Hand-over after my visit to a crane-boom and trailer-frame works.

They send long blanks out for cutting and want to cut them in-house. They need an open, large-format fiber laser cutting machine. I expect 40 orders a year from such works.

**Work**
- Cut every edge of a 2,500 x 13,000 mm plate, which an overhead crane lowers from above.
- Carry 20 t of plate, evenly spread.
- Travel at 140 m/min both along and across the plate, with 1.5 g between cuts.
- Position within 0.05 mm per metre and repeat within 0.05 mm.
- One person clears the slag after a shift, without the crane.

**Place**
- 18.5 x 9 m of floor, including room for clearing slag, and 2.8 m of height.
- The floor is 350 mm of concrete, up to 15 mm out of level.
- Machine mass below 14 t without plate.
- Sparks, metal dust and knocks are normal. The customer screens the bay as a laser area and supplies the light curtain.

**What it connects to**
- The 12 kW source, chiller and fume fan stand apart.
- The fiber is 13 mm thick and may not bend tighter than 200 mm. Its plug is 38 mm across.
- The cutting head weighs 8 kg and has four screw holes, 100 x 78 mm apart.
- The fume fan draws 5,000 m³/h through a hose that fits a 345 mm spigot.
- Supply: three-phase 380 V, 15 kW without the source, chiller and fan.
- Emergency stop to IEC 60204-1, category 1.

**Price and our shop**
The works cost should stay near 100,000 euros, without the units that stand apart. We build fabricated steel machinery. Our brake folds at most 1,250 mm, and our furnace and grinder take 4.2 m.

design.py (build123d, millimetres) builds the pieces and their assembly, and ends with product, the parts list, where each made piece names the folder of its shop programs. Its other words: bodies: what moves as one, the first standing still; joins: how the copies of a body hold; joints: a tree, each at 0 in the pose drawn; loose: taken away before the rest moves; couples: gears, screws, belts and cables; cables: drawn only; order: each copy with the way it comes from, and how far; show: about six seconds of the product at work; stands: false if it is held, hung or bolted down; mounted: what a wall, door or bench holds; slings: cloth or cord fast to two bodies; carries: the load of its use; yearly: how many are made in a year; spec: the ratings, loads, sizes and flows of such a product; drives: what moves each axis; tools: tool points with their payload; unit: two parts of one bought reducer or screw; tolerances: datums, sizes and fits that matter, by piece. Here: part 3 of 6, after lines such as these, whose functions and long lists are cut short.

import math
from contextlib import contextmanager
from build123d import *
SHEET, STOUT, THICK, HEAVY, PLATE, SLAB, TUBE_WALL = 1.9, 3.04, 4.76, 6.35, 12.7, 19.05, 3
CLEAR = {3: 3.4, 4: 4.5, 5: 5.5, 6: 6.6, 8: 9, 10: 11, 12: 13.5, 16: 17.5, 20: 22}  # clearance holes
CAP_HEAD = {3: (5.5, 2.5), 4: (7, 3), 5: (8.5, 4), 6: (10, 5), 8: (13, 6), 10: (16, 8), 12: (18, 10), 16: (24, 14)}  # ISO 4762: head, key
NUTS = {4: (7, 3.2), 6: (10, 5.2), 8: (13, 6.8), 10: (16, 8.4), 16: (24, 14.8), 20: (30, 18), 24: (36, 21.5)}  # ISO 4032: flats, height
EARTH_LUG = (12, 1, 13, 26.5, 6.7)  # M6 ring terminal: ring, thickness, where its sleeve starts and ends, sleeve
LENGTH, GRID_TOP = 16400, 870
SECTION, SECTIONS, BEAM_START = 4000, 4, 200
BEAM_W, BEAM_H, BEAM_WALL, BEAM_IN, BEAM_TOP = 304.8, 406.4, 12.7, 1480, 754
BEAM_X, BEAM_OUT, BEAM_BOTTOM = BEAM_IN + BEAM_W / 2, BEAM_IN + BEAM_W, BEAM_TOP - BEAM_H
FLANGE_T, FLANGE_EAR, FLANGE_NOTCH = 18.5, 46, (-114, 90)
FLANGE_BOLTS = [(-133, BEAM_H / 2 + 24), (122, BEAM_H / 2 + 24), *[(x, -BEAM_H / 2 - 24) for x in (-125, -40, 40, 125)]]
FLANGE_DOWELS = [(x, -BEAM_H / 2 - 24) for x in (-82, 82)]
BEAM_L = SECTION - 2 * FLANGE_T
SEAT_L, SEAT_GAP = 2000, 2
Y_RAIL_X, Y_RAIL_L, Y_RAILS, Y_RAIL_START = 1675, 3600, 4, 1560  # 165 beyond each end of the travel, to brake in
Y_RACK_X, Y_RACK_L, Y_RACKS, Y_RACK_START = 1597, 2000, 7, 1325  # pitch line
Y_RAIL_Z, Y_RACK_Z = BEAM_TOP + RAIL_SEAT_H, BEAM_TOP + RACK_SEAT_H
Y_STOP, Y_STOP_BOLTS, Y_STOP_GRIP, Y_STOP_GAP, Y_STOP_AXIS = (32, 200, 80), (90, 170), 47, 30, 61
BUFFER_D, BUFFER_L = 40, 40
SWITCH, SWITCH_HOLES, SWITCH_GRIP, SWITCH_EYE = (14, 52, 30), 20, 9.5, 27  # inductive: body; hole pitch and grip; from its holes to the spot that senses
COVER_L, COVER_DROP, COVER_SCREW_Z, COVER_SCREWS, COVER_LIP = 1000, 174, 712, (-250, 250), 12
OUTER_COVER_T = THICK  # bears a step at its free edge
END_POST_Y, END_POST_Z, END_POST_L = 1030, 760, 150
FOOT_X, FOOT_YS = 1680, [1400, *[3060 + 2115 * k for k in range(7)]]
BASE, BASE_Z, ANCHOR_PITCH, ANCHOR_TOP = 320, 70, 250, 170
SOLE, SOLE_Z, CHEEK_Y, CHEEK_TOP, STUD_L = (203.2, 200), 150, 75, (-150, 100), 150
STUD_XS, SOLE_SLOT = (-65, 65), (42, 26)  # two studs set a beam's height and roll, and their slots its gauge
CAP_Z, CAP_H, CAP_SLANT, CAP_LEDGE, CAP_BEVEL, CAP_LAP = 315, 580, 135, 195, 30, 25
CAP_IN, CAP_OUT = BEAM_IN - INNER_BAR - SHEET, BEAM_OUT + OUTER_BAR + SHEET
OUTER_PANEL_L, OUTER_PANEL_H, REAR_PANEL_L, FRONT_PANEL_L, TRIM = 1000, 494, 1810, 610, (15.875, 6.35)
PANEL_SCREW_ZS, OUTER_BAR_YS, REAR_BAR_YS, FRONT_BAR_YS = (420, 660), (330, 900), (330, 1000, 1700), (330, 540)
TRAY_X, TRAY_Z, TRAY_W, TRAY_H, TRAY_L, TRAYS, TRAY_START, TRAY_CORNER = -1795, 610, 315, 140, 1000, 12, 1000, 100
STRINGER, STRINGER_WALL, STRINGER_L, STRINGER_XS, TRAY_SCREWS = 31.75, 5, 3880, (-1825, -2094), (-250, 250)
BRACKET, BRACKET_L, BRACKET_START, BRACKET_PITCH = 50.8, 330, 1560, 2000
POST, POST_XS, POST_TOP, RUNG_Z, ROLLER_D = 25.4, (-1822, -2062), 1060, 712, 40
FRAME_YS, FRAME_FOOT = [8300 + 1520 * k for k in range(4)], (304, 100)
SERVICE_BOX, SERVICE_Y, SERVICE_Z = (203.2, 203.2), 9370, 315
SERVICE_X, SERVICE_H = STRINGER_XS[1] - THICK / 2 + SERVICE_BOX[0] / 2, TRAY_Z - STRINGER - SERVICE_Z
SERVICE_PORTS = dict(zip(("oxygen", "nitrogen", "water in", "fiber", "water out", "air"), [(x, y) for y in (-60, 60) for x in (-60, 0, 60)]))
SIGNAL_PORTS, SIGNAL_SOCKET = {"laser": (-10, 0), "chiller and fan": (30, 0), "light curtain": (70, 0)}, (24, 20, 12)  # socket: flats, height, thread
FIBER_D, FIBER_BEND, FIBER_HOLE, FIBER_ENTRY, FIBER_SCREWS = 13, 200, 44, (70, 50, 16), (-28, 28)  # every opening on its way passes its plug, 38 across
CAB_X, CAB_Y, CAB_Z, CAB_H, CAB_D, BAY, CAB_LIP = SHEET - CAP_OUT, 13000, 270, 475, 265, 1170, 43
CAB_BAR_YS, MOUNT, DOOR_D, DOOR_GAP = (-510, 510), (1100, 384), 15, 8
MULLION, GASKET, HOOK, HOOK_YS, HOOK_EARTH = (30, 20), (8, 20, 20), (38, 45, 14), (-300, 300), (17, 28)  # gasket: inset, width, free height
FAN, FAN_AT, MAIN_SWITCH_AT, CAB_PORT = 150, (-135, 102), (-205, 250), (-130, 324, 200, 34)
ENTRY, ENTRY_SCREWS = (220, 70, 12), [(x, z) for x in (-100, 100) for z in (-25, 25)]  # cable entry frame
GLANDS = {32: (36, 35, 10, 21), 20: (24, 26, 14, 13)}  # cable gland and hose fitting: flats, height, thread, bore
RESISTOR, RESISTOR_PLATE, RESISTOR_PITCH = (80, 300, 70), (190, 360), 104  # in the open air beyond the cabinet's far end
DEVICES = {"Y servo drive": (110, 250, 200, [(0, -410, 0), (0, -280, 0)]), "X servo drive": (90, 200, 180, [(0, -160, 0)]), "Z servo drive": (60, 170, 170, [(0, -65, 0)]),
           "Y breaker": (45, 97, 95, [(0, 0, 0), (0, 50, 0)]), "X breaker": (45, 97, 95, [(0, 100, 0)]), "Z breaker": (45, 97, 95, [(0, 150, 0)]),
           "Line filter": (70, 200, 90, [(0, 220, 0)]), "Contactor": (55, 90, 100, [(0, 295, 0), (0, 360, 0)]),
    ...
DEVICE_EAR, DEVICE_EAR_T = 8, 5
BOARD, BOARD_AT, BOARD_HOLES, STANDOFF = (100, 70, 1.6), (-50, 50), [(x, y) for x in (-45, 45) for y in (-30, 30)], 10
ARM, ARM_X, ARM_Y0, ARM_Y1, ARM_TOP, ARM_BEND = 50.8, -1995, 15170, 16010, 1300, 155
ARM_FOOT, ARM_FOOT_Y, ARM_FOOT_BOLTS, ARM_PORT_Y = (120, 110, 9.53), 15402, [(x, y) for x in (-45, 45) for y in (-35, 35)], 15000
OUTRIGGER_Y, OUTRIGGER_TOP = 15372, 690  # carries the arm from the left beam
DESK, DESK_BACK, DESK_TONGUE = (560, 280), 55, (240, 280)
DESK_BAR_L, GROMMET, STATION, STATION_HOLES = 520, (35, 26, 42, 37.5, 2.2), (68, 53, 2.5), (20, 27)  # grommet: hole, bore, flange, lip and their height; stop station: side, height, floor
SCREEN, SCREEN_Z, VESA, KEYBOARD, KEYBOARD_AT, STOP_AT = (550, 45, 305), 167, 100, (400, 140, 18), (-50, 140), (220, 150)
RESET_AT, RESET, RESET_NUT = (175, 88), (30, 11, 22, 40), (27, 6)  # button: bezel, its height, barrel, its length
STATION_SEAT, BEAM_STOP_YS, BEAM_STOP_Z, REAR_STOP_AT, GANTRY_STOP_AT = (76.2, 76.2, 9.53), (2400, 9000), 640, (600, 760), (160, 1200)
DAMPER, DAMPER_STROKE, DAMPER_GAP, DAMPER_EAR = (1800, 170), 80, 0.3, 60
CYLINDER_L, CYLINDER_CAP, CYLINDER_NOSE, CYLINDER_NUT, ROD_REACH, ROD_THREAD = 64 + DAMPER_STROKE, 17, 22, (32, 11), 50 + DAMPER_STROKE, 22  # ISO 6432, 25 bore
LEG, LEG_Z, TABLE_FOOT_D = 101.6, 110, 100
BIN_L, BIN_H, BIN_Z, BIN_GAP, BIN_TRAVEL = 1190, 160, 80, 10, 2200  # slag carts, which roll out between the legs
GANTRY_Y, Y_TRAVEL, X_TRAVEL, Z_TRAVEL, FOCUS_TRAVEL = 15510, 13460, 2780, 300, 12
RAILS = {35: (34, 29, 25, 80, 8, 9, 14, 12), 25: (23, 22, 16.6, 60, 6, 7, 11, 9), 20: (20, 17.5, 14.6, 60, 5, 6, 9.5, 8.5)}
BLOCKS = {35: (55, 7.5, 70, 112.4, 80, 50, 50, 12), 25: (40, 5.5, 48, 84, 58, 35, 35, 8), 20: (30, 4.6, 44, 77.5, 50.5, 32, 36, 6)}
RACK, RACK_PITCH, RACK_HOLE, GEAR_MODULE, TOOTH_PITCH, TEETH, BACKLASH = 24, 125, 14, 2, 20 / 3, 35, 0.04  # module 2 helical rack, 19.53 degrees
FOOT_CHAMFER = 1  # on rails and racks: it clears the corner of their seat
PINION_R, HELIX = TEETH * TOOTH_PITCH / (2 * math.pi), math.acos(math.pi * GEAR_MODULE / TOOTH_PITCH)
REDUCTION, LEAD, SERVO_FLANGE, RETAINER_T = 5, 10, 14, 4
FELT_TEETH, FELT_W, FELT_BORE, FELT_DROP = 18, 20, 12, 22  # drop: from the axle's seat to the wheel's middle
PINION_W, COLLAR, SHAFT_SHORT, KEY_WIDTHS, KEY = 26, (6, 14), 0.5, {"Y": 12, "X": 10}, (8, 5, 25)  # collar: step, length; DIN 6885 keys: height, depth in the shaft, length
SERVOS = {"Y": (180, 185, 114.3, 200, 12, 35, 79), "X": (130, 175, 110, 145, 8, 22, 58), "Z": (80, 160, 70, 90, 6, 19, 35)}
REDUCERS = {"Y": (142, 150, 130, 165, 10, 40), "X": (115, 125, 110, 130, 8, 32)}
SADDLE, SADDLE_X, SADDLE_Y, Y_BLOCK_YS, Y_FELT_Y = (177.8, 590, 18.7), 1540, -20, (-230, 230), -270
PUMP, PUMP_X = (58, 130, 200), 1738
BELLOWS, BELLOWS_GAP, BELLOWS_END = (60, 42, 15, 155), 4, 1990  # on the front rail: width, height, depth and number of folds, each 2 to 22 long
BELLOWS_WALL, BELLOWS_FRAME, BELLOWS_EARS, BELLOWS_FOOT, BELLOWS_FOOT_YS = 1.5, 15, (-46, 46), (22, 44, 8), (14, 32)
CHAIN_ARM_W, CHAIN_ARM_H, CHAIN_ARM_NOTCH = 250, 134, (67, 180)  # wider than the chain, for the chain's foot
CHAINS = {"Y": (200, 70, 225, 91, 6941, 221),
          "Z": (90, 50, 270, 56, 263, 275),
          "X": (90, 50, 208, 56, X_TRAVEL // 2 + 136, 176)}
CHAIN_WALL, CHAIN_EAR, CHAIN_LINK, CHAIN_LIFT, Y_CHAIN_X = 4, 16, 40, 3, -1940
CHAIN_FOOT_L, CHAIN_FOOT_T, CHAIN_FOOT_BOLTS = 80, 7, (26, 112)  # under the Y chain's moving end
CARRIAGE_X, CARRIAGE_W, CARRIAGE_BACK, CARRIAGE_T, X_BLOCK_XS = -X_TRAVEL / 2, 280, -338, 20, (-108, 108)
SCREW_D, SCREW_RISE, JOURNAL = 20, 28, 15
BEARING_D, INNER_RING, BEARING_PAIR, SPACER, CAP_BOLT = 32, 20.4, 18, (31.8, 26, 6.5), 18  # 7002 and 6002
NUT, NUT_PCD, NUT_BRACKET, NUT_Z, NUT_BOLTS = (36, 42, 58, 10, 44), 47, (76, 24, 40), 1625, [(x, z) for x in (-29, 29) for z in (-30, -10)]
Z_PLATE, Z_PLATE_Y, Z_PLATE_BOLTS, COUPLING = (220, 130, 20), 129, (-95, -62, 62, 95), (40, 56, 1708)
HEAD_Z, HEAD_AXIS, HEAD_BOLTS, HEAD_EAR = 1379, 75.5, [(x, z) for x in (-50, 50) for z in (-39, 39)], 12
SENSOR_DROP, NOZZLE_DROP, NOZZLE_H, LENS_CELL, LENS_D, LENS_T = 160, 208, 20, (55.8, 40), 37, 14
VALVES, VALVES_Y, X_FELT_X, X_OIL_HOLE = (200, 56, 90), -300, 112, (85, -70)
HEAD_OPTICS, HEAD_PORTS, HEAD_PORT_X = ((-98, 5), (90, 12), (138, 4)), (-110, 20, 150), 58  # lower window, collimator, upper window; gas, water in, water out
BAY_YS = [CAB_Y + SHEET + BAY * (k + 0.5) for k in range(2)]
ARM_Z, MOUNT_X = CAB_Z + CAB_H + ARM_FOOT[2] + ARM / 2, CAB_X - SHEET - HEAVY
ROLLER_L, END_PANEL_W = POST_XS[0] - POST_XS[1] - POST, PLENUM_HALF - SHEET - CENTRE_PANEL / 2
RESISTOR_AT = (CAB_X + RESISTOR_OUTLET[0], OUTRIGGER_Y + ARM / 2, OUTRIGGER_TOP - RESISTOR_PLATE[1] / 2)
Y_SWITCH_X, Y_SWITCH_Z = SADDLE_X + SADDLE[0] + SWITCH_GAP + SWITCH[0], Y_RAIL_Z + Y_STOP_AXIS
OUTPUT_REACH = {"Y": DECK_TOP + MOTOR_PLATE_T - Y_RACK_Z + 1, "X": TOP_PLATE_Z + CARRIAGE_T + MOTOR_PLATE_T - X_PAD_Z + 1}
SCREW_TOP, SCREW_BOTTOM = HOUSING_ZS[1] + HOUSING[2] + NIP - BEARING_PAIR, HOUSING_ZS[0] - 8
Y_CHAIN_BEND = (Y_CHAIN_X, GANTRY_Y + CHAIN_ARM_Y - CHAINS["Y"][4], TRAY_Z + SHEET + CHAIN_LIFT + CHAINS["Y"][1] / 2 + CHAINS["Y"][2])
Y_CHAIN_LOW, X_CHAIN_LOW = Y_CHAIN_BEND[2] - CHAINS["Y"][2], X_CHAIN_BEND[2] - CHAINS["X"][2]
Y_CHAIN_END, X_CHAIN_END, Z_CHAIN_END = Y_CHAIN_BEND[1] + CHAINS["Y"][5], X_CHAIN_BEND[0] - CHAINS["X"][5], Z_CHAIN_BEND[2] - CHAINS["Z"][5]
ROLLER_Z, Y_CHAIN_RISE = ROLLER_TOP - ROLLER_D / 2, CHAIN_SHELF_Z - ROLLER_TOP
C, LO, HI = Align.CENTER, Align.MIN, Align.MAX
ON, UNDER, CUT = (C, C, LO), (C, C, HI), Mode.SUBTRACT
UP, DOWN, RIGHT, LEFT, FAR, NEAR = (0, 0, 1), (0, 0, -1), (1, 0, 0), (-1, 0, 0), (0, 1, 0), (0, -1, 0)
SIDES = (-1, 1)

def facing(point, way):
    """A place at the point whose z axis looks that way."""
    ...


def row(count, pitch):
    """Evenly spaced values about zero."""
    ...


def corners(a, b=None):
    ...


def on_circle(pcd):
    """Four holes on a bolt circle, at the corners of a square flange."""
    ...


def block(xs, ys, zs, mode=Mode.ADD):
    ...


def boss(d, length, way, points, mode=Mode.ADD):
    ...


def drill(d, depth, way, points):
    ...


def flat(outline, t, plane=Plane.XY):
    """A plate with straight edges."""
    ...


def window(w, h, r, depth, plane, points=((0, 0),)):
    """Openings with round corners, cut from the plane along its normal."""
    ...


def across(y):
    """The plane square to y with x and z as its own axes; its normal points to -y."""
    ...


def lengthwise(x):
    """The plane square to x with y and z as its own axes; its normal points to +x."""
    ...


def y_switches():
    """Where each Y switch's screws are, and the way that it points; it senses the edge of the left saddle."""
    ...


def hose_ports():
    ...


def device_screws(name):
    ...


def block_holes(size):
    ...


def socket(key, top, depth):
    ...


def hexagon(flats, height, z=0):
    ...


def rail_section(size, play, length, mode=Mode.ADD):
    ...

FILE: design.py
def rail_holes(size, length):
    return [(0, y, RAILS[size][1] - RAILS[size][7]) for y in row(length // RAILS[size][3], RAILS[size][3])]


def make_rail(size, length):
    """A profile rail along y, standing on z = 0."""
    _, h, _, _, _, hole, head, sink = RAILS[size]
    with BuildPart() as rail:
        rail_section(size, 0, length - 0.1)
        drill(hole, h, DOWN, rail_holes(size, length))
        drill(head, sink, UP, rail_holes(size, length))
    return rail.part


def make_block(size):
    h, gap, w, length, steel, _, _, deep = BLOCKS[size]
    with BuildPart() as carriage:
        block(row(2, w), row(2, steel), (gap, h))
        block(row(2, w - 2), row(2, length), (gap, h - 2))
        rail_section(size, 0.04, length, CUT)
        drill(RAILS[size][4], deep, DOWN, [(x, y, h) for x, y in block_holes(size)])
    return carriage.part


def flank_slope():
    return math.tan(math.radians(20)) / math.cos(HELIX)


def rack_holes(length):
    return [(RACK_HOLE, y, RACK - 7) for y in row(length // RACK_PITCH, RACK_PITCH)]


def make_rack(length):
    """A helical rack along y; its pitch line is x = 0 and its teeth point to -x."""
    count, lean = round(length / TOOTH_PITCH / 2) + 2, math.tan(HELIX)
    tip, root = -GEAR_MODULE, 1.25 * GEAR_MODULE
    teeth = [(x, k * TOOTH_PITCH + s * (TOOTH_PITCH / 4 + x * flank_slope()) - lean * RACK / 2) for k in range(-count, count + 1) for x, s in ((root, -1), (tip, -1), (tip, 1), (root, 1))]
    with BuildPart() as rack:
        with BuildSketch():
            Polygon((RACK + tip, teeth[0][1]), (RACK + tip, teeth[-1][1]), *teeth[::-1], align=None)
        extrude(amount=RACK / math.cos(HELIX), dir=Vector(0, lean, 1).normalized())
        with BuildSketch(across((length - 0.1) / 2)):
            Polygon((-RACK, 0), (RACK + tip - FOOT_CHAMFER, 0), (RACK + tip, FOOT_CHAMFER), (RACK + tip, RACK), (-RACK, RACK), align=None)
        extrude(amount=length - 0.1, mode=Mode.INTERSECT)
        drill(7, RACK, DOWN, rack_holes(length))
        drill(11, 7, UP, rack_holes(length))
    return rack.part


def helical_wheel(count, width, middle, backlash):
    """Involute teeth for the rack, about that height; there a gap faces +x."""
    radius = count * TOOTH_PITCH / (2 * math.pi)
    base, root = radius * math.cos(math.atan(flank_slope())), radius - 1.25 * GEAR_MODULE
    radii = [root, *[radius + GEAR_MODULE * k for k in (-0.9, -0.5, 0, 0.5, 1)]]
    involute = [math.tan(a) - a for a in (math.acos(min(base / r, 1)) for r in radii)]
    halves = [math.degrees((TOOTH_PITCH / 2 - backlash) / 2 / radius + involute[3] - v) for v in involute]
    with BuildSketch() as teeth:
        with BuildLine():
            flanks = [[Vector(r, 0).rotate(Axis.Z, (k + 0.5) * 360 / count + s * a) for r, a in zip(radii, halves)][::-s] for k in range(count) for s in SIDES]
            for flank, following in zip(flanks, flanks[1:] + flanks[:1]):
                Spline(*flank)
                Line(flank[-1], following[0])
        make_face()
    loft([Pos(0, 0, middle + z) * Rot(0, 0, math.degrees(z * math.tan(HELIX) / radius)) * teeth.sketch for z in row(5, width / 4)])

def make_pinion(axis):
    """A ground helical pinion with a keyway; z = 0 is level with the rack's seat."""
    bore = REDUCERS[axis][5]
    with BuildPart() as pinion:
        helical_wheel(TEETH, PINION_W, RACK / 2, BACKLASH)
        drill(bore, PINION_W, UP, [(0, 0, -1)])
        block((0, bore / 2 + 3.3), row(2, KEY_WIDTHS[axis]), (-1, PINION_W - 1), CUT)
    return pinion.part


def make_key(axis):
    with BuildPart() as key:
        Box(KEY[0], KEY_WIDTHS[axis], KEY[2], align=(LO, C, LO))
    return key.part


def clamp_slit(radius, bore, d, z, height):
    """Slits a hub on its +x side, and gives it the seat and thread of a screw across the slit."""
    x, _, _ = clamp_screw(bore, d, z)
    block((0, radius), row(2, 1.5), (z - height / 2, z + height / 2), CUT)
    drill(CAP_HEAD[d][0] + 1, radius, FAR, [clamp_screw(bore, d, z)])
    drill(CLEAR[d], radius, FAR, [(x, 0, z)])
    drill(d, radius, NEAR, [(x, 0, z)])


def clamp_screw(bore, d, z):
    return bore / 2 + d / 2 + 2.5, 1.25 * d, z


def hub_screw(axis):
    return clamp_screw(SERVOS[axis][5], 6, REDUCERS[axis][1] - 22)


def coupling_screws():
    return [clamp_screw(SERVOS["Z"][5], 4, z) for z in (10, COUPLING[1] - 10)]


def make_reducer(axis):
    """A planetary reducer's case; its output face is z = 0."""
    (size, length, pilot, pcd, screw, shaft), (flange, _, spigot, motor_pcd, motor_screw, motor_shaft, motor_shaft_l) = REDUCERS[axis], SERVOS[axis]
    with BuildPart() as case:
        for side, z, height in ((size, 0, 24), (flange, length - 32, 32)):
            with BuildSketch(Plane.XY.offset(z)):
                RectangleRounded(side, side, 10)
            extrude(amount=height)
        Cylinder(size / 2 - 3, length, align=ON)
        Cylinder(pilot / 2 - 0.01, 12, align=UNDER)
        drill(shaft + COLLAR[0] + 0.1, 42, UP, [(0, 0, -12)])
        drill(size - 36, length - motor_shaft_l - 30, UP, [(0, 0, 24)])
        drill(motor_shaft + 26, length - 30, DOWN, [(0, 0, length)])
        drill(motor_shaft + 36, 30, DOWN, [(0, 0, length)])
        drill(12, flange, FAR, [hub_screw(axis)])
        drill(spigot, 8, DOWN, [(0, 0, length)])
        drill(screw, 20, UP, [(x, y, 0) for x, y in on_circle(pcd)])
        drill(motor_screw, 26, DOWN, [(x, y, length) for x, y in on_circle(motor_pcd)])
    return case.part


def make_reducer_output(axis):
    """Planet carrier and output shaft, with its collar and keyway."""
    size, length, *_, shaft = REDUCERS[axis]
    end = SHAFT_SHORT - OUTPUT_REACH[axis]
    with BuildPart() as output:
        boss(shaft + 0.02, -end, DOWN, [(0, 0, 0)])
        boss(shaft + COLLAR[0], 25 + COLLAR[1], DOWN, [(0, 0, 25)])
        boss(size - 38, length - SERVOS[axis][6] - 32, UP, [(0, 0, 25)])
        block((shaft / 2 - KEY[1], shaft), row(2, KEY_WIDTHS[axis]), (end, end + KEY[2]), CUT)
        drill(10, 24, UP, [(0, 0, end)])
    return output.part


def make_reducer_input(axis):
    """The sun wheel's clamp hub, which takes the motor's shaft."""
    length, (*_, shaft, shaft_l) = REDUCERS[axis][1], SERVOS[axis]
    with BuildPart() as hub:
        boss(shaft + 25.8, shaft_l - 6, UP, [(0, 0, length - shaft_l - 6)])
        drill(shaft, shaft_l, UP, [(0, 0, length - shaft_l - 1)])
        clamp_slit(shaft / 2 + 13, shaft, 6, hub_screw(axis)[2], 2 * shaft_l)
    return hub.part


def make_servo(axis):
    """Case with flange, encoder cap and two plugs, which look to -y; the flange's face is z = 0."""
    size, length, pilot, pcd, screw, shaft, _ = SERVOS[axis]
    with BuildPart() as motor:
        with BuildSketch():
            RectangleRounded(size, size, 8)
        extrude(amount=SERVO_FLANGE)
        with BuildSketch() as frame:
            Rectangle(size - 2, size - 2)
            chamfer(frame.vertices(), 0.33 * size)
        extrude(amount=length - 30)
        Cylinder(0.3 * size, length, align=ON)
        Cylinder(pilot / 2 - 0.01, 3, align=UNDER)
        boss(24, size / 2 + 20, NEAR, [(0, 0, length - 55)])
        boss(16, 0.3 * size + 20, NEAR, [(0, 0, length - 15)])
        drill(shaft + 0.1, length - 20, UP, [(0, 0, -3)])
        drill(0.5 * size + 1, length - 80, UP, [(0, 0, 24)])
        drill(CLEAR[screw], SERVO_FLANGE, UP, [(x, y, 0) for x, y in on_circle(pcd)])
    return motor.part


def make_servo_rotor(axis):
    size, length, *_, shaft, shaft_l = SERVOS[axis]
    with BuildPart() as rotor:
        boss(shaft, shaft_l + length - 25, UP, [(0, 0, -shaft_l)])
        boss(0.5 * size, length - 82, UP, [(0, 0, 25)])
    return rotor.part


def make_felt_pinion():
    """An oil-soaked wheel that idles in the rack; z = 0 is its axle's seat."""
    with BuildPart() as wheel:
        helical_wheel(FELT_TEETH, FELT_W, -FELT_DROP, BACKLASH)
        drill(FELT_BORE + 0.1, FELT_W, DOWN, [(0, 0, FELT_W / 2 - FELT_DROP)])
    return wheel.part


def make_felt_axle():
    """Hangs from z = 0 by its M8 stud; the oil enters at its collar."""
    top, bottom = [FELT_DROP + s * (FELT_W / 2 + 0.1) for s in SIDES]
    with BuildPart() as axle:
        Cylinder(4, 12, align=ON)
        Cylinder(8, top, align=UNDER)
        Cylinder(FELT_BORE / 2, bottom, align=UNDER)
        boss(18, 3, DOWN, [(0, 0, -bottom)])
    return axle.part


def pleated(length, inset):
    """What the bellows' folds enclose, or that much less at the sides and the top."""
    w, h, fold, folds = BELLOWS
    zigzag = [(k * length / (2 * folds), inset + fold * (k % 2)) for k in range(2 * folds + 1)]
    with BuildPart() as room:
        flat([*[(w / 2 - dip, y) for y, dip in zigzag], *[(dip - w / 2, y) for y, dip in zigzag[::-1]]], h - BELLOWS_GAP, Plane.XY.offset(BELLOWS_GAP))
        with BuildSketch(lengthwise(-w)):
            Polygon((0, 0), (length, 0), *[(y, h - dip) for y, dip in zigzag[::-1]], align=None)
        extrude(amount=2 * w, mode=Mode.INTERSECT)
    return room.part


def make_bellows(side):
    length = BELLOWS_END - side * CARRIAGE_X - CARRIAGE_W / 2 - BELLOWS_FRAME
    with BuildPart() as bellows:
        add(pleated(length, 0))
        add(pleated(length, BELLOWS_WALL), mode=CUT)
    return bellows.part


def make_bellows_frame():
    """The bellows' moving end; y from the front plate's edge."""
    (w, *_), back = BELLOWS, BLOCKS[25][0]
    with BuildPart() as frame:
        block(row(2, w), (BELLOWS_FRAME - 4, BELLOWS_FRAME), (BELLOWS_GAP, back + CARRIAGE_T))
        block(row(2, 2 * BELLOWS_EARS[1] + 18), (0, BELLOWS_FRAME), (back + 1, back + CARRIAGE_T))
        block(row(2, RAILS[25][0] + 1), (0, BELLOWS_FRAME), (0, RAILS[25][1] + 1), CUT)
        drill(CLEAR[5], BELLOWS_FRAME, FAR, [(x, 0, back + CARRIAGE_T / 2) for x in BELLOWS_EARS])
    return frame.part


def make_bellows_foot():
    """The bellows' fixed end, on the rail's pad."""
    with BuildPart() as foot:
        block(row(2, BELLOWS[0]), (0, 4), (BELLOWS_GAP, BELLOWS[1]))
        Box(*BELLOWS_FOOT, align=(C, LO, LO))
        drill(CLEAR[6], BELLOWS_FOOT[2], UP, [(0, y, 0) for y in BELLOWS_FOOT_YS])
    return foot.part


def make_ball_screw():
    """Rolled 20 x 10 screw; its upper shoulder is z = 0."""
    with BuildPart() as screw:
        Cylinder(SCREW_D / 2, SCREW_TOP - SCREW_BOTTOM, align=UNDER)
        Cylinder(JOURNAL / 2, BEARING_PAIR + 15, align=ON)
        Cylinder(JOURNAL / 2 + 0.005, BEARING_PAIR - 1, align=ON)
        Cylinder(6, COUPLING[2] + 20 - SCREW_TOP, align=ON)
        boss(JOURNAL + 0.01, 12, DOWN, [(0, 0, SCREW_BOTTOM - SCREW_TOP)])
    return screw.part


def make_ball_nut():
    d, length, flange, t, flats = NUT
    with BuildPart() as nut:
        Cylinder(flange / 2, t, align=ON)
        Box(flange, flats, t, align=ON, mode=Mode.INTERSECT)
        Cylinder(d / 2 - 0.01, length, align=UNDER)
        drill(SCREW_D, length + t, DOWN, [(0, 0, t)])
        drill(CLEAR[6], t, UP, [(x, y, 0) for x, y in on_circle(NUT_PCD)])
    return nut.part


def make_coupling():
    d, length, _ = COUPLING
    with BuildPart() as coupling:
        Cylinder(d / 2 - 4, length, align=ON)
        boss(d, 20, UP, [(0, 0, 0), (0, 0, length - 20)])
        drill(12, length, UP, [(0, 0, 0)])
        drill(SERVOS["Z"][5], 21, DOWN, [(0, 0, length)])
        for _, _, z in coupling_screws():
            clamp_slit(d / 2, SERVOS["Z"][5], 4, z, 22)
    return coupling.part


def make_buffer():
    with BuildPart() as buffer:
        Cylinder(BUFFER_D / 2, BUFFER_L, align=ON)
        chamfer(buffer.edges().sort_by(Axis.Z)[-1], 3)
        Cylinder(4, 20, align=UNDER)
    return buffer.part


def make_limit_switch():
    """An inductive switch on z = 0, with its screws on x; it senses upward, toward its +y end."""
    t, length, w = SWITCH
    with BuildPart() as switch:
        block(row(2, w), (-10, length - 10), (0, t))
        drill(CLEAR[4], t, UP, [(x, 0, 0) for x in row(2, SWITCH_HOLES)])
        drill(8, t, UP, [(x, 0, SWITCH_GRIP) for x in row(2, SWITCH_HOLES)])
    return switch.part


def make_unit(w, h, depth, screw=5):
    """A housed unit on z = 0 with an ear at each end of y, a raised front and a row of terminals."""
    with BuildPart() as unit:
        Box(w, h, depth - 8, align=ON)
        Box(min(w, 40), h + 4 * DEVICE_EAR, DEVICE_EAR_T, align=ON)
        block(row(2, w - 8), (22 - h / 2, h / 2 - 4), (0, depth))
        with Locations(*[(x, 11 - h / 2, 0) for x in row(min(int(w // 14), 12), 12)]):
            Box(10, 14, depth - 2, align=ON)
        drill(CLEAR[screw], DEVICE_EAR_T, UP, [(0, y, 0) for y in row(2, h + 2 * DEVICE_EAR)])
    return unit.part


def make_braking_resistor():
    """An aluminium-clad resistor on z = 0, in a slotted cage that keeps fingers off it."""
    w, h, depth = RESISTOR
    with BuildPart() as resistor:
        Box(w, h, depth, align=ON)
        block(row(2, w - 3), row(2, h - 3), (DEVICE_EAR_T, depth - 1.5), CUT)
        Box(w - 20, h - 30, 45, align=ON)
        window(w - 16, 6, 3, 2, Plane.XY.offset(depth - 2), [(0, y) for y in row(18, 15)])
        for y in (2 - h / 2, h / 2):
            window(6, depth - 24, 3, 2, across(y), [(x, depth / 2 + 2) for x in row(6, 11)])
        Box(40, h + 4 * DEVICE_EAR, DEVICE_EAR_T, align=ON)
        drill(CLEAR[5], DEVICE_EAR_T, UP, [(0, y, 0) for y in row(2, h + 2 * DEVICE_EAR)])
    return resistor.part


def make_oil_pump():
    w, length, h = PUMP
    with BuildPart() as pump:
        with BuildSketch():
            RectangleRounded(w, length, 12)
        extrude(amount=0.65 * h)
        boss(w - 20, h, UP, [(0, -25, 0)])
        boss(30, 0.75 * h, UP, [(0, 35, 0)])
        Box(40, length + 4 * DEVICE_EAR, 4, align=ON)
        drill(CLEAR[6], 4, UP, [(0, y, 0) for y in row(2, length + 2 * DEVICE_EAR)])
    return pump.part


def make_gas_valves():
    """A manifold with a shut-off valve and a proportional regulator for oxygen, and a valve for nitrogen or air."""
    length, w, h = VALVES
    with BuildPart() as valves:
        Box(w, length, 35, align=ON)
        boss(w - 14, h, UP, [(0, y, 0) for y in row(3, 62)])
        Box(40, length + 4 * DEVICE_EAR, 4, align=ON)
        drill(CLEAR[6], 4, UP, [(0, y, 0) for y in row(2, length + 2 * DEVICE_EAR)])
    return valves.part


def make_grille(size, depth):
    """A slatted filter grille outside z = 0, with its filter box or fan behind."""
    with BuildPart() as grille:
        Box(size, size, 4, align=ON)
        Box(size - 32, size - 32, depth, align=UNDER)
        window(size - 44, 7, 1, depth + 4, Plane.XY.offset(-depth), [(0, y) for y in row(int(size - 44) // 12, 12)])
        drill(CLEAR[4], 4, UP, [(x, y, 0) for x, y in corners(size / 2 - 8)])
    return grille.part


def make_main_switch():
    with BuildPart() as switch:
        Box(64, 64, 4, align=ON)
        Cylinder(21, 14, align=ON)
        Box(12, 44, 30, align=ON)
        Cylinder(11, 70, align=UNDER)  # contact block
        drill(CLEAR[4], 4, UP, [(x, y, 0) for x, y in corners(24)])
    return switch.part


def captive_screw(head, height):
    """Its head bears on the door, and its sleeve on the tab."""
    Cylinder(head / 2, height, align=ON)
    Cylinder(7, DOOR_D + SHEET, align=UNDER)
    Cylinder(3, DOOR_D + SHEET + 8, align=UNDER)


def make_door_lock():
    """Only a triangular cabinet key reaches the pin in its well."""
    with BuildPart() as lock:
        captive_screw(30, 6)
        Cylinder(11, 14, align=ON)
        with BuildSketch(Plane.XY.offset(14)):
            Circle(8)
            RegularPolygon(5, 3, mode=CUT)
        extrude(amount=-9, mode=CUT)
    return lock.part


def make_door_screw():
    with BuildPart() as screw:
        captive_screw(20, 4)
        socket(4, 4, 3)
    return screw.part


def make_signal_socket():
    """A round panel socket with a keyed insert; its pins are not drawn."""
    flats, height, thread_l = SIGNAL_SOCKET
    with BuildPart() as body:
        hexagon(flats, 5)
        Cylinder(11, height, align=ON)
        Cylinder(10, thread_l, align=UNDER)
        drill(17, 10, DOWN, [(0, 0, height)])
        block((7, 10), row(2, 2.5), (0, height))
    return body.part


def make_reset_button():
    bezel, height, barrel, length = RESET
    with BuildPart() as button:
        Cylinder(bezel / 2, height, align=ON)
        Cylinder(barrel / 2, height + 1, align=ON)
        Cylinder(barrel / 2, 14, align=UNDER)
        Cylinder(barrel / 2 - 1.5, length, align=UNDER)
    return button.part


def make_gland(d):
    """A cable gland or hose fitting with a fine thread of that size."""
    flats, height, thread_l, bore = GLANDS[d]
    with BuildPart() as gland:
        hexagon(flats, 8)
        Cylinder(d / 2, height, align=ON)
        Cylinder(d / 2, thread_l, align=UNDER)
        drill(bore, height + thread_l, DOWN, [(0, 0, height)])
    return gland.part


def make_entry_frame():
    """A split frame whose foam jaws seal and grip the cables, which keep their plugs; its inside is not drawn."""
    with BuildPart() as frame:
        Box(*ENTRY, align=ON)
        window(CAB_PORT[2] - 20, CAB_PORT[3] - 8, 5, ENTRY[2], Plane.XY)
        drill(5, ENTRY[2], UP, [(x, y, 0) for x, y in ENTRY_SCREWS])
    return frame.part


def make_fiber_entry():
    with BuildPart() as entry:
        Box(*FIBER_ENTRY, align=UNDER)
        drill(FIBER_D + 0.2, FIBER_ENTRY[2], DOWN, [(0, 0, 0)])
        drill(CLEAR[5], FIBER_ENTRY[2], DOWN, [(x, 0, 0) for x in FIBER_SCREWS])
    return entry.part


def make_grommet():
    hole, bore, flange, lip_d, t = GROMMET
    with BuildPart() as grommet:
        Cylinder(hole / 2, STOUT, align=ON)
        boss(flange, t, UP, [(0, 0, STOUT)])
        Cone(hole / 2 - 1, lip_d / 2, t, align=UNDER)
        drill(bore, STOUT + 2 * t, UP, [(0, 0, -t)])
    return grommet.part


def make_door_gasket():
    """At its free height; the shut door squeezes it by 25 % on the mullions and 35 % on the lips."""
    inset, width, height = GASKET
    with BuildPart() as gasket:
        with BuildSketch():
            RectangleRounded(BAY - 2 * inset, CAB_H - 2 * inset, width + 5)
            offset(amount=-width, mode=CUT)
        extrude(amount=height)
    return gasket.part


def make_stop_station():
    """An emergency stop in its box; the screws are reached with the lid off, here through wells."""
    side, height, floor = STATION
    with BuildPart() as station:
        with BuildSketch():
            RectangleRounded(side, side, 5)
        extrude(amount=height)
        Cylinder(14.75, height + 11, align=ON)
        Cylinder(8, height + 20, align=ON)
        boss(40, 19, UP, [(0, 0, height + 20)])
        fillet(station.edges().sort_by(Axis.Z)[-1], 8)
        drill(CLEAR[4], floor, UP, [(x, y, 0) for x, y in corners(*STATION_HOLES)])
        drill(9, height, UP, [(x, y, floor) for x, y in corners(*STATION_HOLES)])
    return station.part


def make_screen():
    w, depth, h = SCREEN
    with BuildPart() as screen:
        Box(w, depth, h, align=(C, LO, C))
        fillet(screen.edges().filter_by(Axis.Y), 8)
        window(w - 36, h - 36, 2, 2, across(depth))
        drill(4, 10, FAR, [(x, 0, z) for x, z in corners(VESA / 2)])
    return screen.part


def make_keyboard():
    w, depth, h = KEYBOARD
    with BuildPart() as keyboard:
        Box(w, depth, h - 4, align=ON)
        with GridLocations(25, 24, 15, 5):
            Box(21, 20, h, align=ON)
        drill(4, 10, UP, [(x, 0, 0) for x in row(2, w - 60)])
    return keyboard.part


def make_roller():
    with BuildPart() as roller:
        boss(16, ROLLER_L, RIGHT, [(-ROLLER_L / 2, 0, 0)])
        boss(ROLLER_D, ROLLER_L - 8, RIGHT, [(4 - ROLLER_L / 2, 0, 0)])
        for side in SIDES:
            drill(8, 16, (-side, 0, 0), [(side * ROLLER_L / 2, 0, 0)])
    return roller.part


def make_table_foot():
    with BuildPart() as foot:
        Cylinder(TABLE_FOOT_D / 2, 10, align=ON)
        with Locations((0, 0, 10)):
            Cone(TABLE_FOOT_D / 2, 20, 15, align=ON)
        hexagon(24, 15, 25)
        Cylinder(10, 150, align=ON)
    return foot.part


def make_castor():
    """A rigid weld-on castor that rolls along x; its plate's top is z = 0."""
    with BuildPart() as castor:
        Box(70, 56, 3, align=UNDER)
        for y in (-17, 20):
            flat([(-30, 0), (-12, 21 - BIN_Z), (12, 21 - BIN_Z), (30, 0)], 3, across(y))
        boss(63, 28, FAR, [(0, -14, 31.5 - BIN_Z)])
        boss(10, 40, FAR, [(0, -20, 31.5 - BIN_Z)])
    return castor.part


def make_swivel_castor():
    """A weld-on castor that steers, drawn trailing toward -x."""
    with BuildPart() as castor:
        Box(70, 56, 3, align=UNDER)
        Cylinder(26, 14, align=UNDER)
        for y in (-17, 20):
            flat([(-20, -12), (-34, 21 - BIN_Z), (-10, 21 - BIN_Z), (16, -12)], 3, across(y))
        boss(63, 28, FAR, [(-22, -14, 31.5 - BIN_Z)])
        boss(10, 40, FAR, [(-22, -20, 31.5 - BIN_Z)])
    return castor.part


def make_cylinder():
    """ISO 6432 barrel, 25 bore; the shoulder of its M22 nose is z = 0, and the rod leaves toward +z."""
    with BuildPart() as barrel:
        Cylinder(13.25, CYLINDER_L, align=UNDER)
        boss(30, CYLINDER_CAP, DOWN, [(0, 0, 0), (0, 0, CYLINDER_CAP - CYLINDER_L)])
        Cylinder(11, CYLINDER_NOSE, align=ON)
        block(row(2, 16), row(2, 24), (-CYLINDER_L - 24, -CYLINDER_L))
        drill(8, 16, RIGHT, [(-8, 0, -CYLINDER_L - 12)])
        drill(25, CYLINDER_L - 2 * CYLINDER_CAP, DOWN, [(0, 0, -CYLINDER_CAP)])
        drill(10.1, CYLINDER_NOSE + CYLINDER_CAP, DOWN, [(0, 0, CYLINDER_NOSE)])
    return barrel.part


def make_cylinder_rod():
    """Drawn run out."""
    top = -CYLINDER_CAP - 0.1
    with BuildPart() as rod:
        boss(24.9, CYLINDER_L - 2 * CYLINDER_CAP - DAMPER_STROKE - 0.2, DOWN, [(0, 0, top)])
        boss(10, ROD_REACH - top, UP, [(0, 0, top)])
    return rod.part


def chain_bolts(axis):
    return row(2, CHAINS[axis][0] - 30)


def chain_flange_holes(axis):
    return [(u, s * (CHAINS[axis][1] + CHAIN_EAR + 2) / 2) for u in chain_bolts(axis) for s in SIDES]


def chain_flange(axis, x, z):
    """The end flange of a chain whose run, at height z, ends at x."""
    w, h = CHAINS[axis][:2]
    block((x - CHAIN_WALL, x), row(2, w), (z - h / 2 - CHAIN_EAR, z + h / 2 + CHAIN_EAR))
    drill(CLEAR[6], CHAIN_WALL, LEFT, [(x, u, z + v) for u, v in chain_flange_holes(axis)])


def chain_foot_holes():
    """Along the Y chain from its moving end, and across it."""
    return [(u - CHAIN_FOOT_L / 2, v) for u, v in corners(*CHAIN_FOOT_BOLTS)]


def chain_foot(x, z):
    """The foot of the Y chain's moving end, whose underside, at height z, ends at x."""
    block((x - CHAIN_FOOT_L, x), row(2, CHAIN_ARM_W), (z, z + CHAIN_FOOT_T))
    drill(CLEAR[6], CHAIN_FOOT_T, UP, [(x + u, v, z) for u, v in chain_foot_holes()])


def make_chain(axis):
    """A closed cable chain: the bend lies about y at -x, the carried run on top."""
    w, h, r, pitch, upper, lower = CHAINS[axis]
    run = [(0, r), (upper, r)]
    if axis == "Y":  # level over the rollers, then up onto the arm's shelf
        run[1:] = [(FRAME_YS[-1] - Y_CHAIN_BEND[1], r), (upper - CHAIN_FOOT_L, r + Y_CHAIN_RISE), (upper, r + Y_CHAIN_RISE)]

    def band(depth):
        with BuildSketch(Plane.XZ) as side:
            Circle(r + depth / 2)
            Circle(r - depth / 2, mode=CUT)
            Rectangle(4 * r, 4 * r, align=(LO, C), mode=CUT)
            Polygon(*[(x, z - depth / 2) for x, z in run], *[(x, z + depth / 2) for x, z in run[::-1]], align=None)
            with Locations((0, -r)):
                Rectangle(lower, depth, align=(LO, C))
        return side.sketch

    turns = round(math.pi * r / pitch)
    seams = [Pos(x, 0, z0 + (z1 - z0) * (x - x0) / (x1 - x0)) for (x0, z0), (x1, z1) in zip(run, run[1:]) for x in range(pitch, upper - 20, pitch) if x0 <= x < x1]
    seams += [Pos(x, 0, -r) for x in range(pitch, lower - 20, pitch)]
    seams += [Rot(0, -180 * k / turns, 0) * Pos(0, 0, r) for k in range(1, turns)]
    with BuildPart() as chain:
        extrude(band(h), w / 2, both=True)
        with Locations(*[seam * Pos(0, 0, h / 2) for seam in seams]):
            Box(3, w, 3, mode=CUT)
        if axis == "Y":
            chain_foot(upper, r + Y_CHAIN_RISE - h / 2)
        else:
            chain_flange(axis, upper, r)
        extrude(band(h - 2 * CHAIN_WALL), w / 2 - CHAIN_WALL, both=True, mode=CUT)
    return chain.part


def make_chain_end(axis):
    """The chain's other end link, which starts at x = 0: with a foot for a tray, or with a flange."""
    w, h = CHAINS[axis][:2]
    with BuildPart() as link:
        block((0, CHAIN_LINK), row(2, w), row(2, h))
        if axis == "Z":
            chain_flange(axis, CHAIN_LINK, 0)
        else:
            block((0, CHAIN_LINK + CHAIN_EAR), row(2, w), (-h / 2 - CHAIN_LIFT, CHAIN_WALL - h / 2))
            drill(CLEAR[6], h, UP, [(CHAIN_LINK + CHAIN_EAR / 2, y, -h / 2 - CHAIN_LIFT) for y in chain_bolts(axis)])
        block((0, CHAIN_LINK), row(2, w - 2 * CHAIN_WALL), row(2, h - 2 * CHAIN_WALL), CUT)
    return link.part


def make_cutting_head():
    """Its mounting face is y = 0; fiber socket above, focus motor behind, window drawer and sensor cone below."""
    y = HEAD_AXIS
    with BuildPart() as head:
        with BuildSketch(Plane.XY.offset(-120)) as body:
            with Locations((0, y)):
                Rectangle(80, 84)
            chamfer(body.vertices().group_by(Axis.Y)[-1], 16)
        extrude(amount=300)
        block((-38, 38), (0, 44), (-52, 215))
        with Locations(*[(0, 0, z) for z in (-39, 39)]):
            Box(122, HEAD_EAR, 22, align=(C, LO, C))
        boss(52, 70, UP, [(0, y, 180)])
        boss(38, 105, UP, [(0, y, 180)])
        with Locations((0, y, -120)):
            Cone(24, 38, SENSOR_DROP - 120, align=UNDER)
        for z in (-95, 140):
            block((-24, 24), (y, y + 46), (z - 10, z + 10))
            boss(11, 58, FAR, [(x, y, z) for x in (-17, 17)])
        boss(12, HEAD_PORT_X, RIGHT, [(0, y, z) for z in HEAD_PORTS])
        drill(30, 445, DOWN, [(0, y, 285)])
        drill(7, HEAD_PORT_X, RIGHT, [(0, y, HEAD_PORTS[0])])  # the cutting gas enters under the lower window
        drill(56, 2 * FOCUS_TRAVEL + 42, UP, [(0, y, -FOCUS_TRAVEL - 1)])
        for z, t in HEAD_OPTICS:
            drill(LENS_D, t, UP, [(0, y, z)])
        drill(6.5, HEAD_EAR, FAR, [(x, 0, z) for x, z in HEAD_BOLTS])
    return head.part


def make_glass(t):
    with BuildPart() as glass:
        Cylinder(LENS_D / 2, t, align=ON)
    return glass.part


def make_lens_cell():
    with BuildPart() as cell:
        Cylinder(LENS_CELL[0] / 2, LENS_CELL[1], align=ON)
        drill(LENS_D - 4, LENS_CELL[1], UP, [(0, 0, 0)])
        drill(LENS_D, LENS_T, UP, [(0, 0, 0), (0, 0, LENS_CELL[1] - LENS_T)])
    return cell.part


def make_lock_ring():
    with BuildPart() as ring:
        Cylinder(26, 14, align=UNDER)
        with PolarLocations(28, 12):
            Cylinder(4, 14, align=UNDER, mode=CUT)
        drill(32, 14, DOWN, [(0, 0, 0)])
    return ring.part


def make_nozzle():
    with BuildPart() as nozzle:
        with BuildSketch(Plane.XZ):
            Polygon((1.5, 0), (3, 0), (14, 13), (14, NOZZLE_H), (5, NOZZLE_H), (1.5, 4), align=None)
        revolve(axis=Axis.Z)
    return nozzle.part


# Fitting: each copy is noted with its place, its body, its joins and its step in the order of assembly

class Fitter:
    def __init__(self):
        self.places, self.bodies, self.joins, self.order = {}, {"bed": []}, [], []
        self.frame, self.body, self.groups = Location(), "bed", 0

    @contextmanager
    def within(self, frame=Location(), body=None):
        """Inside, places and ways are given in this frame, and the copies belong to this body."""
        outside = self.frame, self.body
        self.frame, self.body = self.frame * frame, body or self.body
        yield
        self.frame, self.body = outside

    @contextmanager
    def aside(self, name, *moves):
        """What is fitted inside is built on the bench, and then put in as one."""
        outside, self.order, self.groups = self.order, [], self.groups + 1
        name = f"{name} {self.groups}"
        yield
        outside.append({"group": name, "steps": self.order})
        self.order = outside
        self.step(["@" + name], *moves)

    def note(self, name, *places, body=None):
        known = self.places.setdefault(name, [])
        names = [f"{name}-{len(known) + k + 1}" for k in range(len(places))]
        known += [self.frame * (p if isinstance(p, Location) else Location(p)) for p in places]
        self.bodies.setdefault(body or self.body, []).extend(names)
        return names

    def step(self, names, *moves):
        """The moves lead from the copies' places outward, each a way and a length."""
        path = [([round(v, 6) + 0.0 for v in (self.frame * Location(way)).position - self.frame.position], length) for way, length in moves]
        if len(path) == 1:
            self.order.append({"put": names, "from": path[0][0], "travel": path[0][1]})
        else:
            self.order.append({"put": names, **({"path": [[v * length for v in way] for way, length in path]} if path else {})})

    def join(self, names, others, how="weld"):
        self.joins += [[name, other, how] for name in names for other in others]

    def fit(self, name, places, *moves, to=(), how="weld", body=None):
        names = self.note(name, *places, body=body)
        self.step(names, *moves)
        self.join(names, to, how)
        return names

    def fasten(self, name, way, points, travel=30, *more, **words):
        """Screws, nuts and other round parts, whose axes look that way."""
        return self.fit(name, [facing(p, way) for p in points], (way, travel), *more, **words)

    def screws(self, d, length, way, points, *more):
        self.fasten(f"Screw M{d}x{length}", way, points, length + 5, *more)

    def buttons(self, d, length, way, points):
        self.fasten(f"Button screw M{d}x{length}", way, points, length + 5)

    def bolts(self, d, length, way, points, grip, *more):
        self.screws(d, length, way, points, *more)
        self.fasten(f"Nut M{d}", -Vector(way), [Vector(p) - Vector(way) * grip for p in points], length - grip + 12, *more)


shop = Fitter()
within, aside, note, step, join, fit = shop.within, shop.aside, shop.note, shop.step, shop.join, shop.fit
fasten, screws, buttons, bolts = shop.fasten, shop.screws, shop.buttons, shop.bolts


def turned(point, angle):
    return Location(point, (0, 0, angle))


def sided(side, x, y, z):
    """A place on the right, or its counterpart on the left, turned half round."""
    return turned((side * x, y, z), 90 - 90 * side)


def flipped(side, x, y, z, t):
    """A plate's place on the right, or on the left with its other face up."""
    return Location((side * x, y, z + t * (side < 0)), (0, 90 - 90 * side, 0))


def laid(point, x_way, z_way):
    return Plane(point, x_way, z_way).location


def spots(places, points):
    return [(place * Location(p)).position for place in places for p in points]


def fit_rails(size, length, places, way, screw, name):
    """Lengths that butt against each other go in by turns."""
    for turn in filter(None, (places[::2], places[1::2])):
        fit(name, turn, (way, 60))
    screws(RAILS[size][4], screw, way, spots(places, rail_holes(size, length)))


def fit_racks(length, places, name):
    for turn in (places[::2], places[1::2]):
        fit(name, turn, (UP, 60))
    screws(6, 30, UP, spots(places, rack_holes(length)))


def fit_switch(place, way):
    fit("Limit switch", [place], (way, 30))
    screws(4, 16, way, spots([place], [(x, 0, SWITCH_GRIP) for x in row(2, SWITCH_HOLES)]))


def fit_earth(place, screw=8):
    with within(place):
        fit("Earth lug", [(0, 0, 0)], (UP, 20))
        buttons(6, screw, UP, [(0, 0, EARTH_LUG[1])])


def fit_station(place, wall=None):
    """A stop station: on a tapped seat, or with nuts behind a wall of that thickness."""
    with within(place):
        fit("Stop station", [(0, 0, 0)], (UP, 60))
        fasten("Screw M4x10", UP, [(x, y, STATION[2]) for x, y in corners(*STATION_HOLES)], 110)
        if wall:
            fasten("Nut M4", DOWN, [(x, y, -wall) for x, y in corners(*STATION_HOLES)], 10)


# Bed

def fit_feet():
    feet = [(side * FOOT_X, y) for side in SIDES for y in FOOT_YS]
    anchors = [(x + u, y + v) for x, y in feet for u, v in corners(ANCHOR_PITCH / 2)]
    studs = [(x + u, y) for x, y in feet for u in STUD_XS]
    fit("Anchor", [(x, y, ANCHOR_TOP) for x, y in anchors])
    fasten("Nut M20", UP, [(x, y, BASE_Z - NUTS[20][1]) for x, y in anchors], ANCHOR_TOP)
    fit("Base plate", [(x, y, BASE_Z) for x, y in feet], (UP, ANCHOR_TOP))
    fasten("Nut M20", UP, [(x, y, BASE_Z + SLAB) for x, y in anchors], ANCHOR_TOP)
    fasten("Levelling stud", UP, [(x, y, BASE_Z + STUD_L) for x, y in studs])
    for z in (BASE_Z + SLAB, SOLE_Z - NUTS[24][1]):
        fasten("Nut M24", UP, [(x, y, z) for x, y in studs], STUD_L)


def bar_ys(side):
    """Where the outer and the inner panel bars stand along a side beam."""
    outer = [*OUTER_BAR_YS, *[LENGTH - y for y in OUTER_BAR_YS], *[bay + y for bay in BAY_YS for y in CAB_BAR_YS if side < 0]]
    return outer, [*REAR_BAR_YS, *[LENGTH - y for y in FRONT_BAR_YS]]

def weld_beam_section(side, start):
    middle, outward, inward = start + SECTION / 2, (side, 0, 0), (-side, 0, 0)

    def here(ys):
        return [y for y in ys if start < y < start + SECTION]

    with within(sided(side, BEAM_X, middle, BEAM_TOP - BEAM_H / 2)):
        beam = fit("Side beam", [(0, 0, 0)])
        fit("Beam flange", [(0, -SECTION / 2, 0)], (NEAR, 30), to=beam)
        fit("Beam flange", [(0, BEAM_L / 2, 0)], (FAR, 30), to=beam)
    for name, x in (("Rail seat", Y_RAIL_X), ("Rack seat", Y_RACK_X)):
        fit(name, [sided(side, x, middle + y, BEAM_TOP) for y in row(2, SEAT_L)], (UP, 80), to=beam)
    for y in here(FOOT_YS):
        cheeks = fit("Foot cheek", [sided(side, FOOT_X, y + s * CHEEK_Y, SOLE_Z + SLAB) for s in SIDES], (DOWN, 30), to=beam)
        fit("Foot sole", [(side * FOOT_X, y, SOLE_Z)], (DOWN, 30), to=cheeks)
    for name, ys, x, way in zip(("Outer bar", "Inner bar"), bar_ys(side), (BEAM_OUT, BEAM_IN), (outward, inward)):
        if here(ys):
            fit(name, [laid((side * x, y, sum(PANEL_SCREW_ZS) / 2), FAR, way) for y in here(ys)], (way, 30), to=beam)
    brackets = here(BRACKET_START + k * BRACKET_PITCH for k in range(TRAYS * TRAY_L // BRACKET_PITCH))
    if side < 0 and brackets:
        fit("Tray bracket", [(-BEAM_OUT, y, TRAY_Z - STRINGER - BRACKET / 2) for y in brackets], (LEFT, 30), to=beam)
    posts = here(y for y, _ in y_switches())
    if side < 0 and posts:
        fit("Switch post", [(-Y_SWITCH_X, y, BEAM_TOP) for y in posts], (UP, 30), to=beam)
    if side < 0 and here([OUTRIGGER_Y]):
        tube = fit("Outrigger", [(ARM_X - ARM / 2, OUTRIGGER_Y, OUTRIGGER_TOP - ARM / 2)], (LEFT, 30), to=beam)
        post = fit("Outrigger post", [(ARM_X, OUTRIGGER_Y, OUTRIGGER_TOP)], (UP, 30), to=tube)
        fit("Arm seat", [(ARM_X, ARM_FOOT_Y, CAB_Z + CAB_H)], (UP, 30), to=post)
        fit("Resistor plate", [laid(RESISTOR_AT, LEFT, FAR)], (FAR, 30), to=tube)
    if side > 0 and here(BEAM_STOP_YS):
        fit("Station seat", [laid((BEAM_OUT, y, BEAM_STOP_Z), FAR, RIGHT) for y in here(BEAM_STOP_YS)], (RIGHT, 30), to=beam)


def fit_side_beam(side):
    for k in range(SECTIONS):
        start = BEAM_START + k * SECTION
        with aside("beam section", (UP, 900)):
            weld_beam_section(side, start)
        if k:
            with within(sided(side, BEAM_X, start, BEAM_TOP - BEAM_H / 2)):
                fasten("Flange dowel", FAR, [(x, 0.5 - FLANGE_T, z) for x, z in FLANGE_DOWELS], 50)
                join([f"Flange dowel-{len(shop.places['Flange dowel']) - n}" for n in range(2)], [f"Beam flange-{len(shop.places['Beam flange']) - (side > 0)}"], "press")
                for way in (UP, DOWN):
                    bolts(16, 60, FAR, [(x, FLANGE_T, z) for x, z in FLANGE_BOLTS if z * way[2] > 0], 2 * FLANGE_T, (way, 200))
    fasten("Nut M24", UP, [(side * FOOT_X + x, y, SOLE_Z + SLAB) for x in STUD_XS for y in FOOT_YS], 60)


def y_rack_places(side):
    return [sided(side, Y_RACK_X, Y_RACK_START + (k + 0.5) * Y_RACK_L, Y_RACK_Z) for k in range(Y_RACKS)]


def fit_y_guide(side):
    rail_end, x = Y_RAIL_START + Y_RAILS * Y_RAIL_L, side * Y_RAIL_X
    fit_rails(35, Y_RAIL_L, [Location((x, Y_RAIL_START + (k + 0.5) * Y_RAIL_L, Y_RAIL_Z)) for k in range(Y_RAILS)], UP, 30, "Y rail")
    fit_racks(Y_RACK_L, y_rack_places(side), "Y rack")
    fit("Y block", [(x, GANTRY_Y + SADDLE_Y + y, Y_RAIL_Z) for y in Y_BLOCK_YS], (FAR, 780), body="gantry")
    for y, angle in ((Y_RAIL_START - Y_STOP_GAP, 0), (rail_end + Y_STOP_GAP, 180)):
        with within(turned((x, y, Y_RAIL_Z), angle)):
            fit("Y stop", [(0, 0, 0)], (UP, 100))
            screws(8, 60, UP, [(0, -back, Y_STOP_GRIP) for back in Y_STOP_BOLTS])
            fasten("Buffer", FAR, [(0, 0, Y_STOP_AXIS)], 25)
    if side < 0:
        for y, way in y_switches():
            fit_switch(laid((-Y_SWITCH_X, y, Y_SWITCH_Z), (0, 0, -way), RIGHT), RIGHT)


def fit_rail_covers(side, last):
    """The last two go in after the gantry's seat, and pass under it."""
    ys = [BEAM_START + (k + 0.5) * COVER_L for k in range(SECTIONS * SECTION // COVER_L)]
    ys = ys[-2:] if last else ys[:-2]
    for name, x, out, t, bolt in (("Outer rail cover", BEAM_OUT, 1, OUTER_COVER_T, 16), ("Inner rail cover", BEAM_IN, -1, SHEET, 12)):
        places = [sided(side, x, y, GRID_TOP) for y in ys]
        if out > 0 and not last:
            with aside("first cover", (UP, 300)):
                first = fit(name, [places.pop(0)])
                fit("End post", [(side * (x + t + STRINGER / 2), END_POST_Y, END_POST_Z)], ((side, 0, 0), 30), to=first)
        fit(name, places, (FAR, 2 * COVER_L + 100) if last else (UP, 300))
        fasten(f"Bolt M6x{bolt}", (side * out, 0, 0), [(side * (x + out * t), y + s, COVER_SCREW_Z) for y in ys for s in COVER_SCREWS], 150, *[(UP, 400)] * (last and out < 0))


def fit_end_cap(side, rear):
    inner, inner_ys = ("Rear inner panel" if side > 0 else "Station panel", REAR_BAR_YS) if rear else ("Front inner panel", FRONT_BAR_YS)
    outward, inward = (side, 0, 0), (-side, 0, 0)
    with aside("end cap", (NEAR, REAR_PANEL_L + 50)):
        nose = fit("Nose", [(min(side * CAP_IN, side * (CAP_OUT - CAP_BEVEL)), 0, CAP_Z)])
        panel = fit(inner, [(min(side * CAP_IN, side * (CAP_IN + SHEET)), 0, CAP_Z)], (FAR, 300), to=nose)
        fit("Right outer panel" if side > 0 else "Left outer panel", [(side * CAP_OUT, 0, CAP_Z)], (outward, 70), to=nose)
        if rear:
            fit("Panel trim", [(side * (CAP_IN + SHEET + TRIM[0] / 2), BEAM_START, GRID_TOP)], (outward, 30), to=panel)
        if rear and side < 0:
            fit_station(laid((-CAP_IN, *REAR_STOP_AT), FAR, RIGHT), SHEET)
    buttons(6, 12, outward, [(side * CAP_OUT, y, z) for y in OUTER_BAR_YS for z in PANEL_SCREW_ZS])
    return inward, [(side * CAP_IN, y, z) for y in inner_ys for z in PANEL_SCREW_ZS]


def fit_end_caps():
    for rear in (True, False):
        with within(Location() if rear else turned((0, LENGTH, 0), 180)):
            for side in SIDES:
                buttons(6, 12, *fit_end_cap(side, rear))


def weld_roller_frame(y):
    foot = fit("Frame foot", [(TRAY_X - 1 - TRAY_W / 2, y - POST / 2, TRAY_Z + SHEET)])
    inner = fit("Inner post", [(POST_XS[0], y, TRAY_Z + SHEET + HEAVY)], (UP, 30), to=foot)
    rung = fit("Rung", [(sum(POST_XS) / 2, y, RUNG_Z + POST / 2)], (LEFT, 30), to=inner)
    fit("Outer post", [(POST_XS[1], y, RUNG_Z)], (LEFT, 30), to=rung)
    return foot


def weld_service_box(stringer):
    box = fit("Service box", [(SERVICE_X, SERVICE_Y, SERVICE_Z)], (DOWN, 30), to=stringer)
    fit("Service plate", [(SERVICE_X, SERVICE_Y, SERVICE_Z - PLATE)], (DOWN, 30), to=box)


def fit_service_ports():
    x, y = SERVICE_PORTS["fiber"]
    with within(Location((SERVICE_X, SERVICE_Y, SERVICE_Z - PLATE))):
        fasten("Hose fitting", DOWN, [(u, v, 0) for u, v in hose_ports()])
        fasten("Signal socket", DOWN, [(u, v, 0) for u, v in SIGNAL_PORTS.values()])
        fit("Fiber entry", [(x, y, 0)], (DOWN, 30))
        screws(5, 25, DOWN, [(x + u, y, -FIBER_ENTRY[2]) for u in FIBER_SCREWS])


def fit_chain_tray():
    for start in range(TRAY_START, TRAY_START + TRAYS * TRAY_L, SECTION):
        with aside("stringer", (UP, 400)):
            stringer = fit("Stringer", [(STRINGER_XS[1], start + SECTION / 2, TRAY_Z - STRINGER / 2)])
            if start < SERVICE_Y < start + SECTION:
                weld_service_box(stringer)
        fit("Stringer", [(STRINGER_XS[0], start + SECTION / 2, TRAY_Z - STRINGER / 2)], (LEFT, 20), (UP, 400))
    fasten("Screw M5x10", DOWN, [(x, BRACKET_START + k * BRACKET_PITCH, TRAY_Z - STRINGER - THICK) for x in STRINGER_XS for k in range(TRAYS * TRAY_L // BRACKET_PITCH)], BRACKET + 15)
    fit_service_ports()
    starts = range(TRAY_START, TRAY_START + TRAYS * TRAY_L, TRAY_L)
    for start in starts:
        special = [name for name, y in (("End tray", TRAY_START), ("Anchor tray", Y_CHAIN_END)) if start <= y < start + TRAY_L]
        with aside("tray length", (LEFT, 400)):
            tray = fit((special or ["Tray"])[0], [(TRAY_X, start + TRAY_L / 2, TRAY_Z)])
            for y in FRAME_YS:
                if start < y < start + TRAY_L:
                    with aside("roller frame", (UP, 200)):
                        join(weld_roller_frame(y), tray)
    buttons(5, 8, UP, [(x, start + TRAY_L / 2 + y, TRAY_Z + SHEET) for x in STRINGER_XS for start in starts for y in TRAY_SCREWS])
    fit("Roller", [(sum(POST_XS) / 2, y, ROLLER_Z) for y in FRAME_YS], (UP, 60))
    for post, way in zip(POST_XS, (RIGHT, LEFT)):
        buttons(8, 35, way, [Vector(post, y, ROLLER_Z) + Vector(way) * (POST / 2) for y in FRAME_YS])
    fit("Y chain end", [turned((Y_CHAIN_X, Y_CHAIN_END, Y_CHAIN_LOW), 90)], (UP, 200))
    foot = CHAIN_WALL + CHAIN_LIFT + SHEET
    bolts(6, 16, UP, [(Y_CHAIN_X + x, Y_CHAIN_END + CHAIN_LINK + CHAIN_EAR / 2, TRAY_Z + foot) for x in chain_bolts("Y")], foot)


# Cabinet and console

def fit_grille(name, size):
    fit(name, [(0, 0, 0)], (UP, 70))
    fasten("Tapping screw", UP, [(x, y, 4) for x, y in corners(size / 2 - 8)], 20)


def fit_electrics(bay):
    """In the mounting plate's frame: x along the cabinet, y up, z toward the door."""
    for name, (*_, units) in DEVICES.items():
        places = [Location((-y, z, 0)) for b, y, z in units if b == bay]
        if places:
            fit(name, places, (UP, CAB_D + 20))
            screws(5, 10, UP, spots(places, [(u, v, DEVICE_EAR_T) for u, v in device_screws(name)]))
    if bay:
        with within(Location((-BOARD_AT[0], BOARD_AT[1], 0))):
            fasten("Standoff", UP, [(x, y, 0) for x, y in BOARD_HOLES])
            fit("Output board", [(0, 0, STANDOFF)], (UP, CAB_D))
            screws(3, 6, UP, [(x, y, STANDOFF + BOARD[2]) for x, y in BOARD_HOLES])


def fit_console():
    with aside("console arm", (UP, 60), (LEFT, 600)):
        foot = fit("Arm foot", [(ARM_X, ARM_FOOT_Y, CAB_Z + CAB_H)])
        arm = fit("Console arm", [(ARM_X, ARM_Y0, ARM_Z)], (UP, 30), to=foot)
        desk = fit("Desk", [(ARM_X, ARM_Y1, ARM_TOP)], (UP, 30), to=arm)
        fit("Desk bar", [(ARM_X, ARM_Y1 + (ARM + POST) / 2, ARM_TOP - POST / 2)], (FAR, 30), to=arm + desk)
    screws(10, 20, UP, [(ARM_X + x, ARM_FOOT_Y + y, CAB_Z + CAB_H + ARM_FOOT[2]) for x, y in ARM_FOOT_BOLTS])
    with within(Location((ARM_X, ARM_Y1, ARM_TOP))):
        fit("Grommet", [(0, 0, 0)], (UP, 20))
        fit("Screen", [(0, STOUT - DESK_BACK, SCREEN_Z)], (UP, SCREEN[2]))
        screws(4, 10, NEAR, [(x, -DESK_BACK, SCREEN_Z + z) for x, z in corners(VESA / 2)])
        fit("Keyboard", [(*KEYBOARD_AT, STOUT)], (UP, 60))
        screws(4, 10, DOWN, [(KEYBOARD_AT[0] + x, KEYBOARD_AT[1], 0) for x in row(2, KEYBOARD[0] - 60)])
        fit_station(Location((*STOP_AT, STOUT)), STOUT)
        fit("Reset button", [(*RESET_AT, STOUT)], (UP, 60))
        fasten("Button nut", DOWN, [(*RESET_AT, 0)], 50)


def fit_door(name):
    """In the door's frame: x along the cabinet, y up, z inward. It hangs freely on its hooks until two locks and two screws draw it shut."""
    hooks = [laid((x, CAB_LIP - CAB_H / 2, SHEET), UP, LEFT) for x in HOOK_YS]
    with aside("door", (DOWN, GASKET[2] + SHEET - DOOR_D), (FAR, HOOK[2] + 1), (DOWN, 80)):
        leaf = fit(name, [(0, 0, 0)])
        fit("Door hook", hooks, (UP, 30), to=leaf)
        fit_earth(hooks[0] * Location((*HOOK_EARTH, HEAVY)))
        fit("Door gasket", [(0, 0, SHEET)], (UP, 40), to=leaf, how="glue")
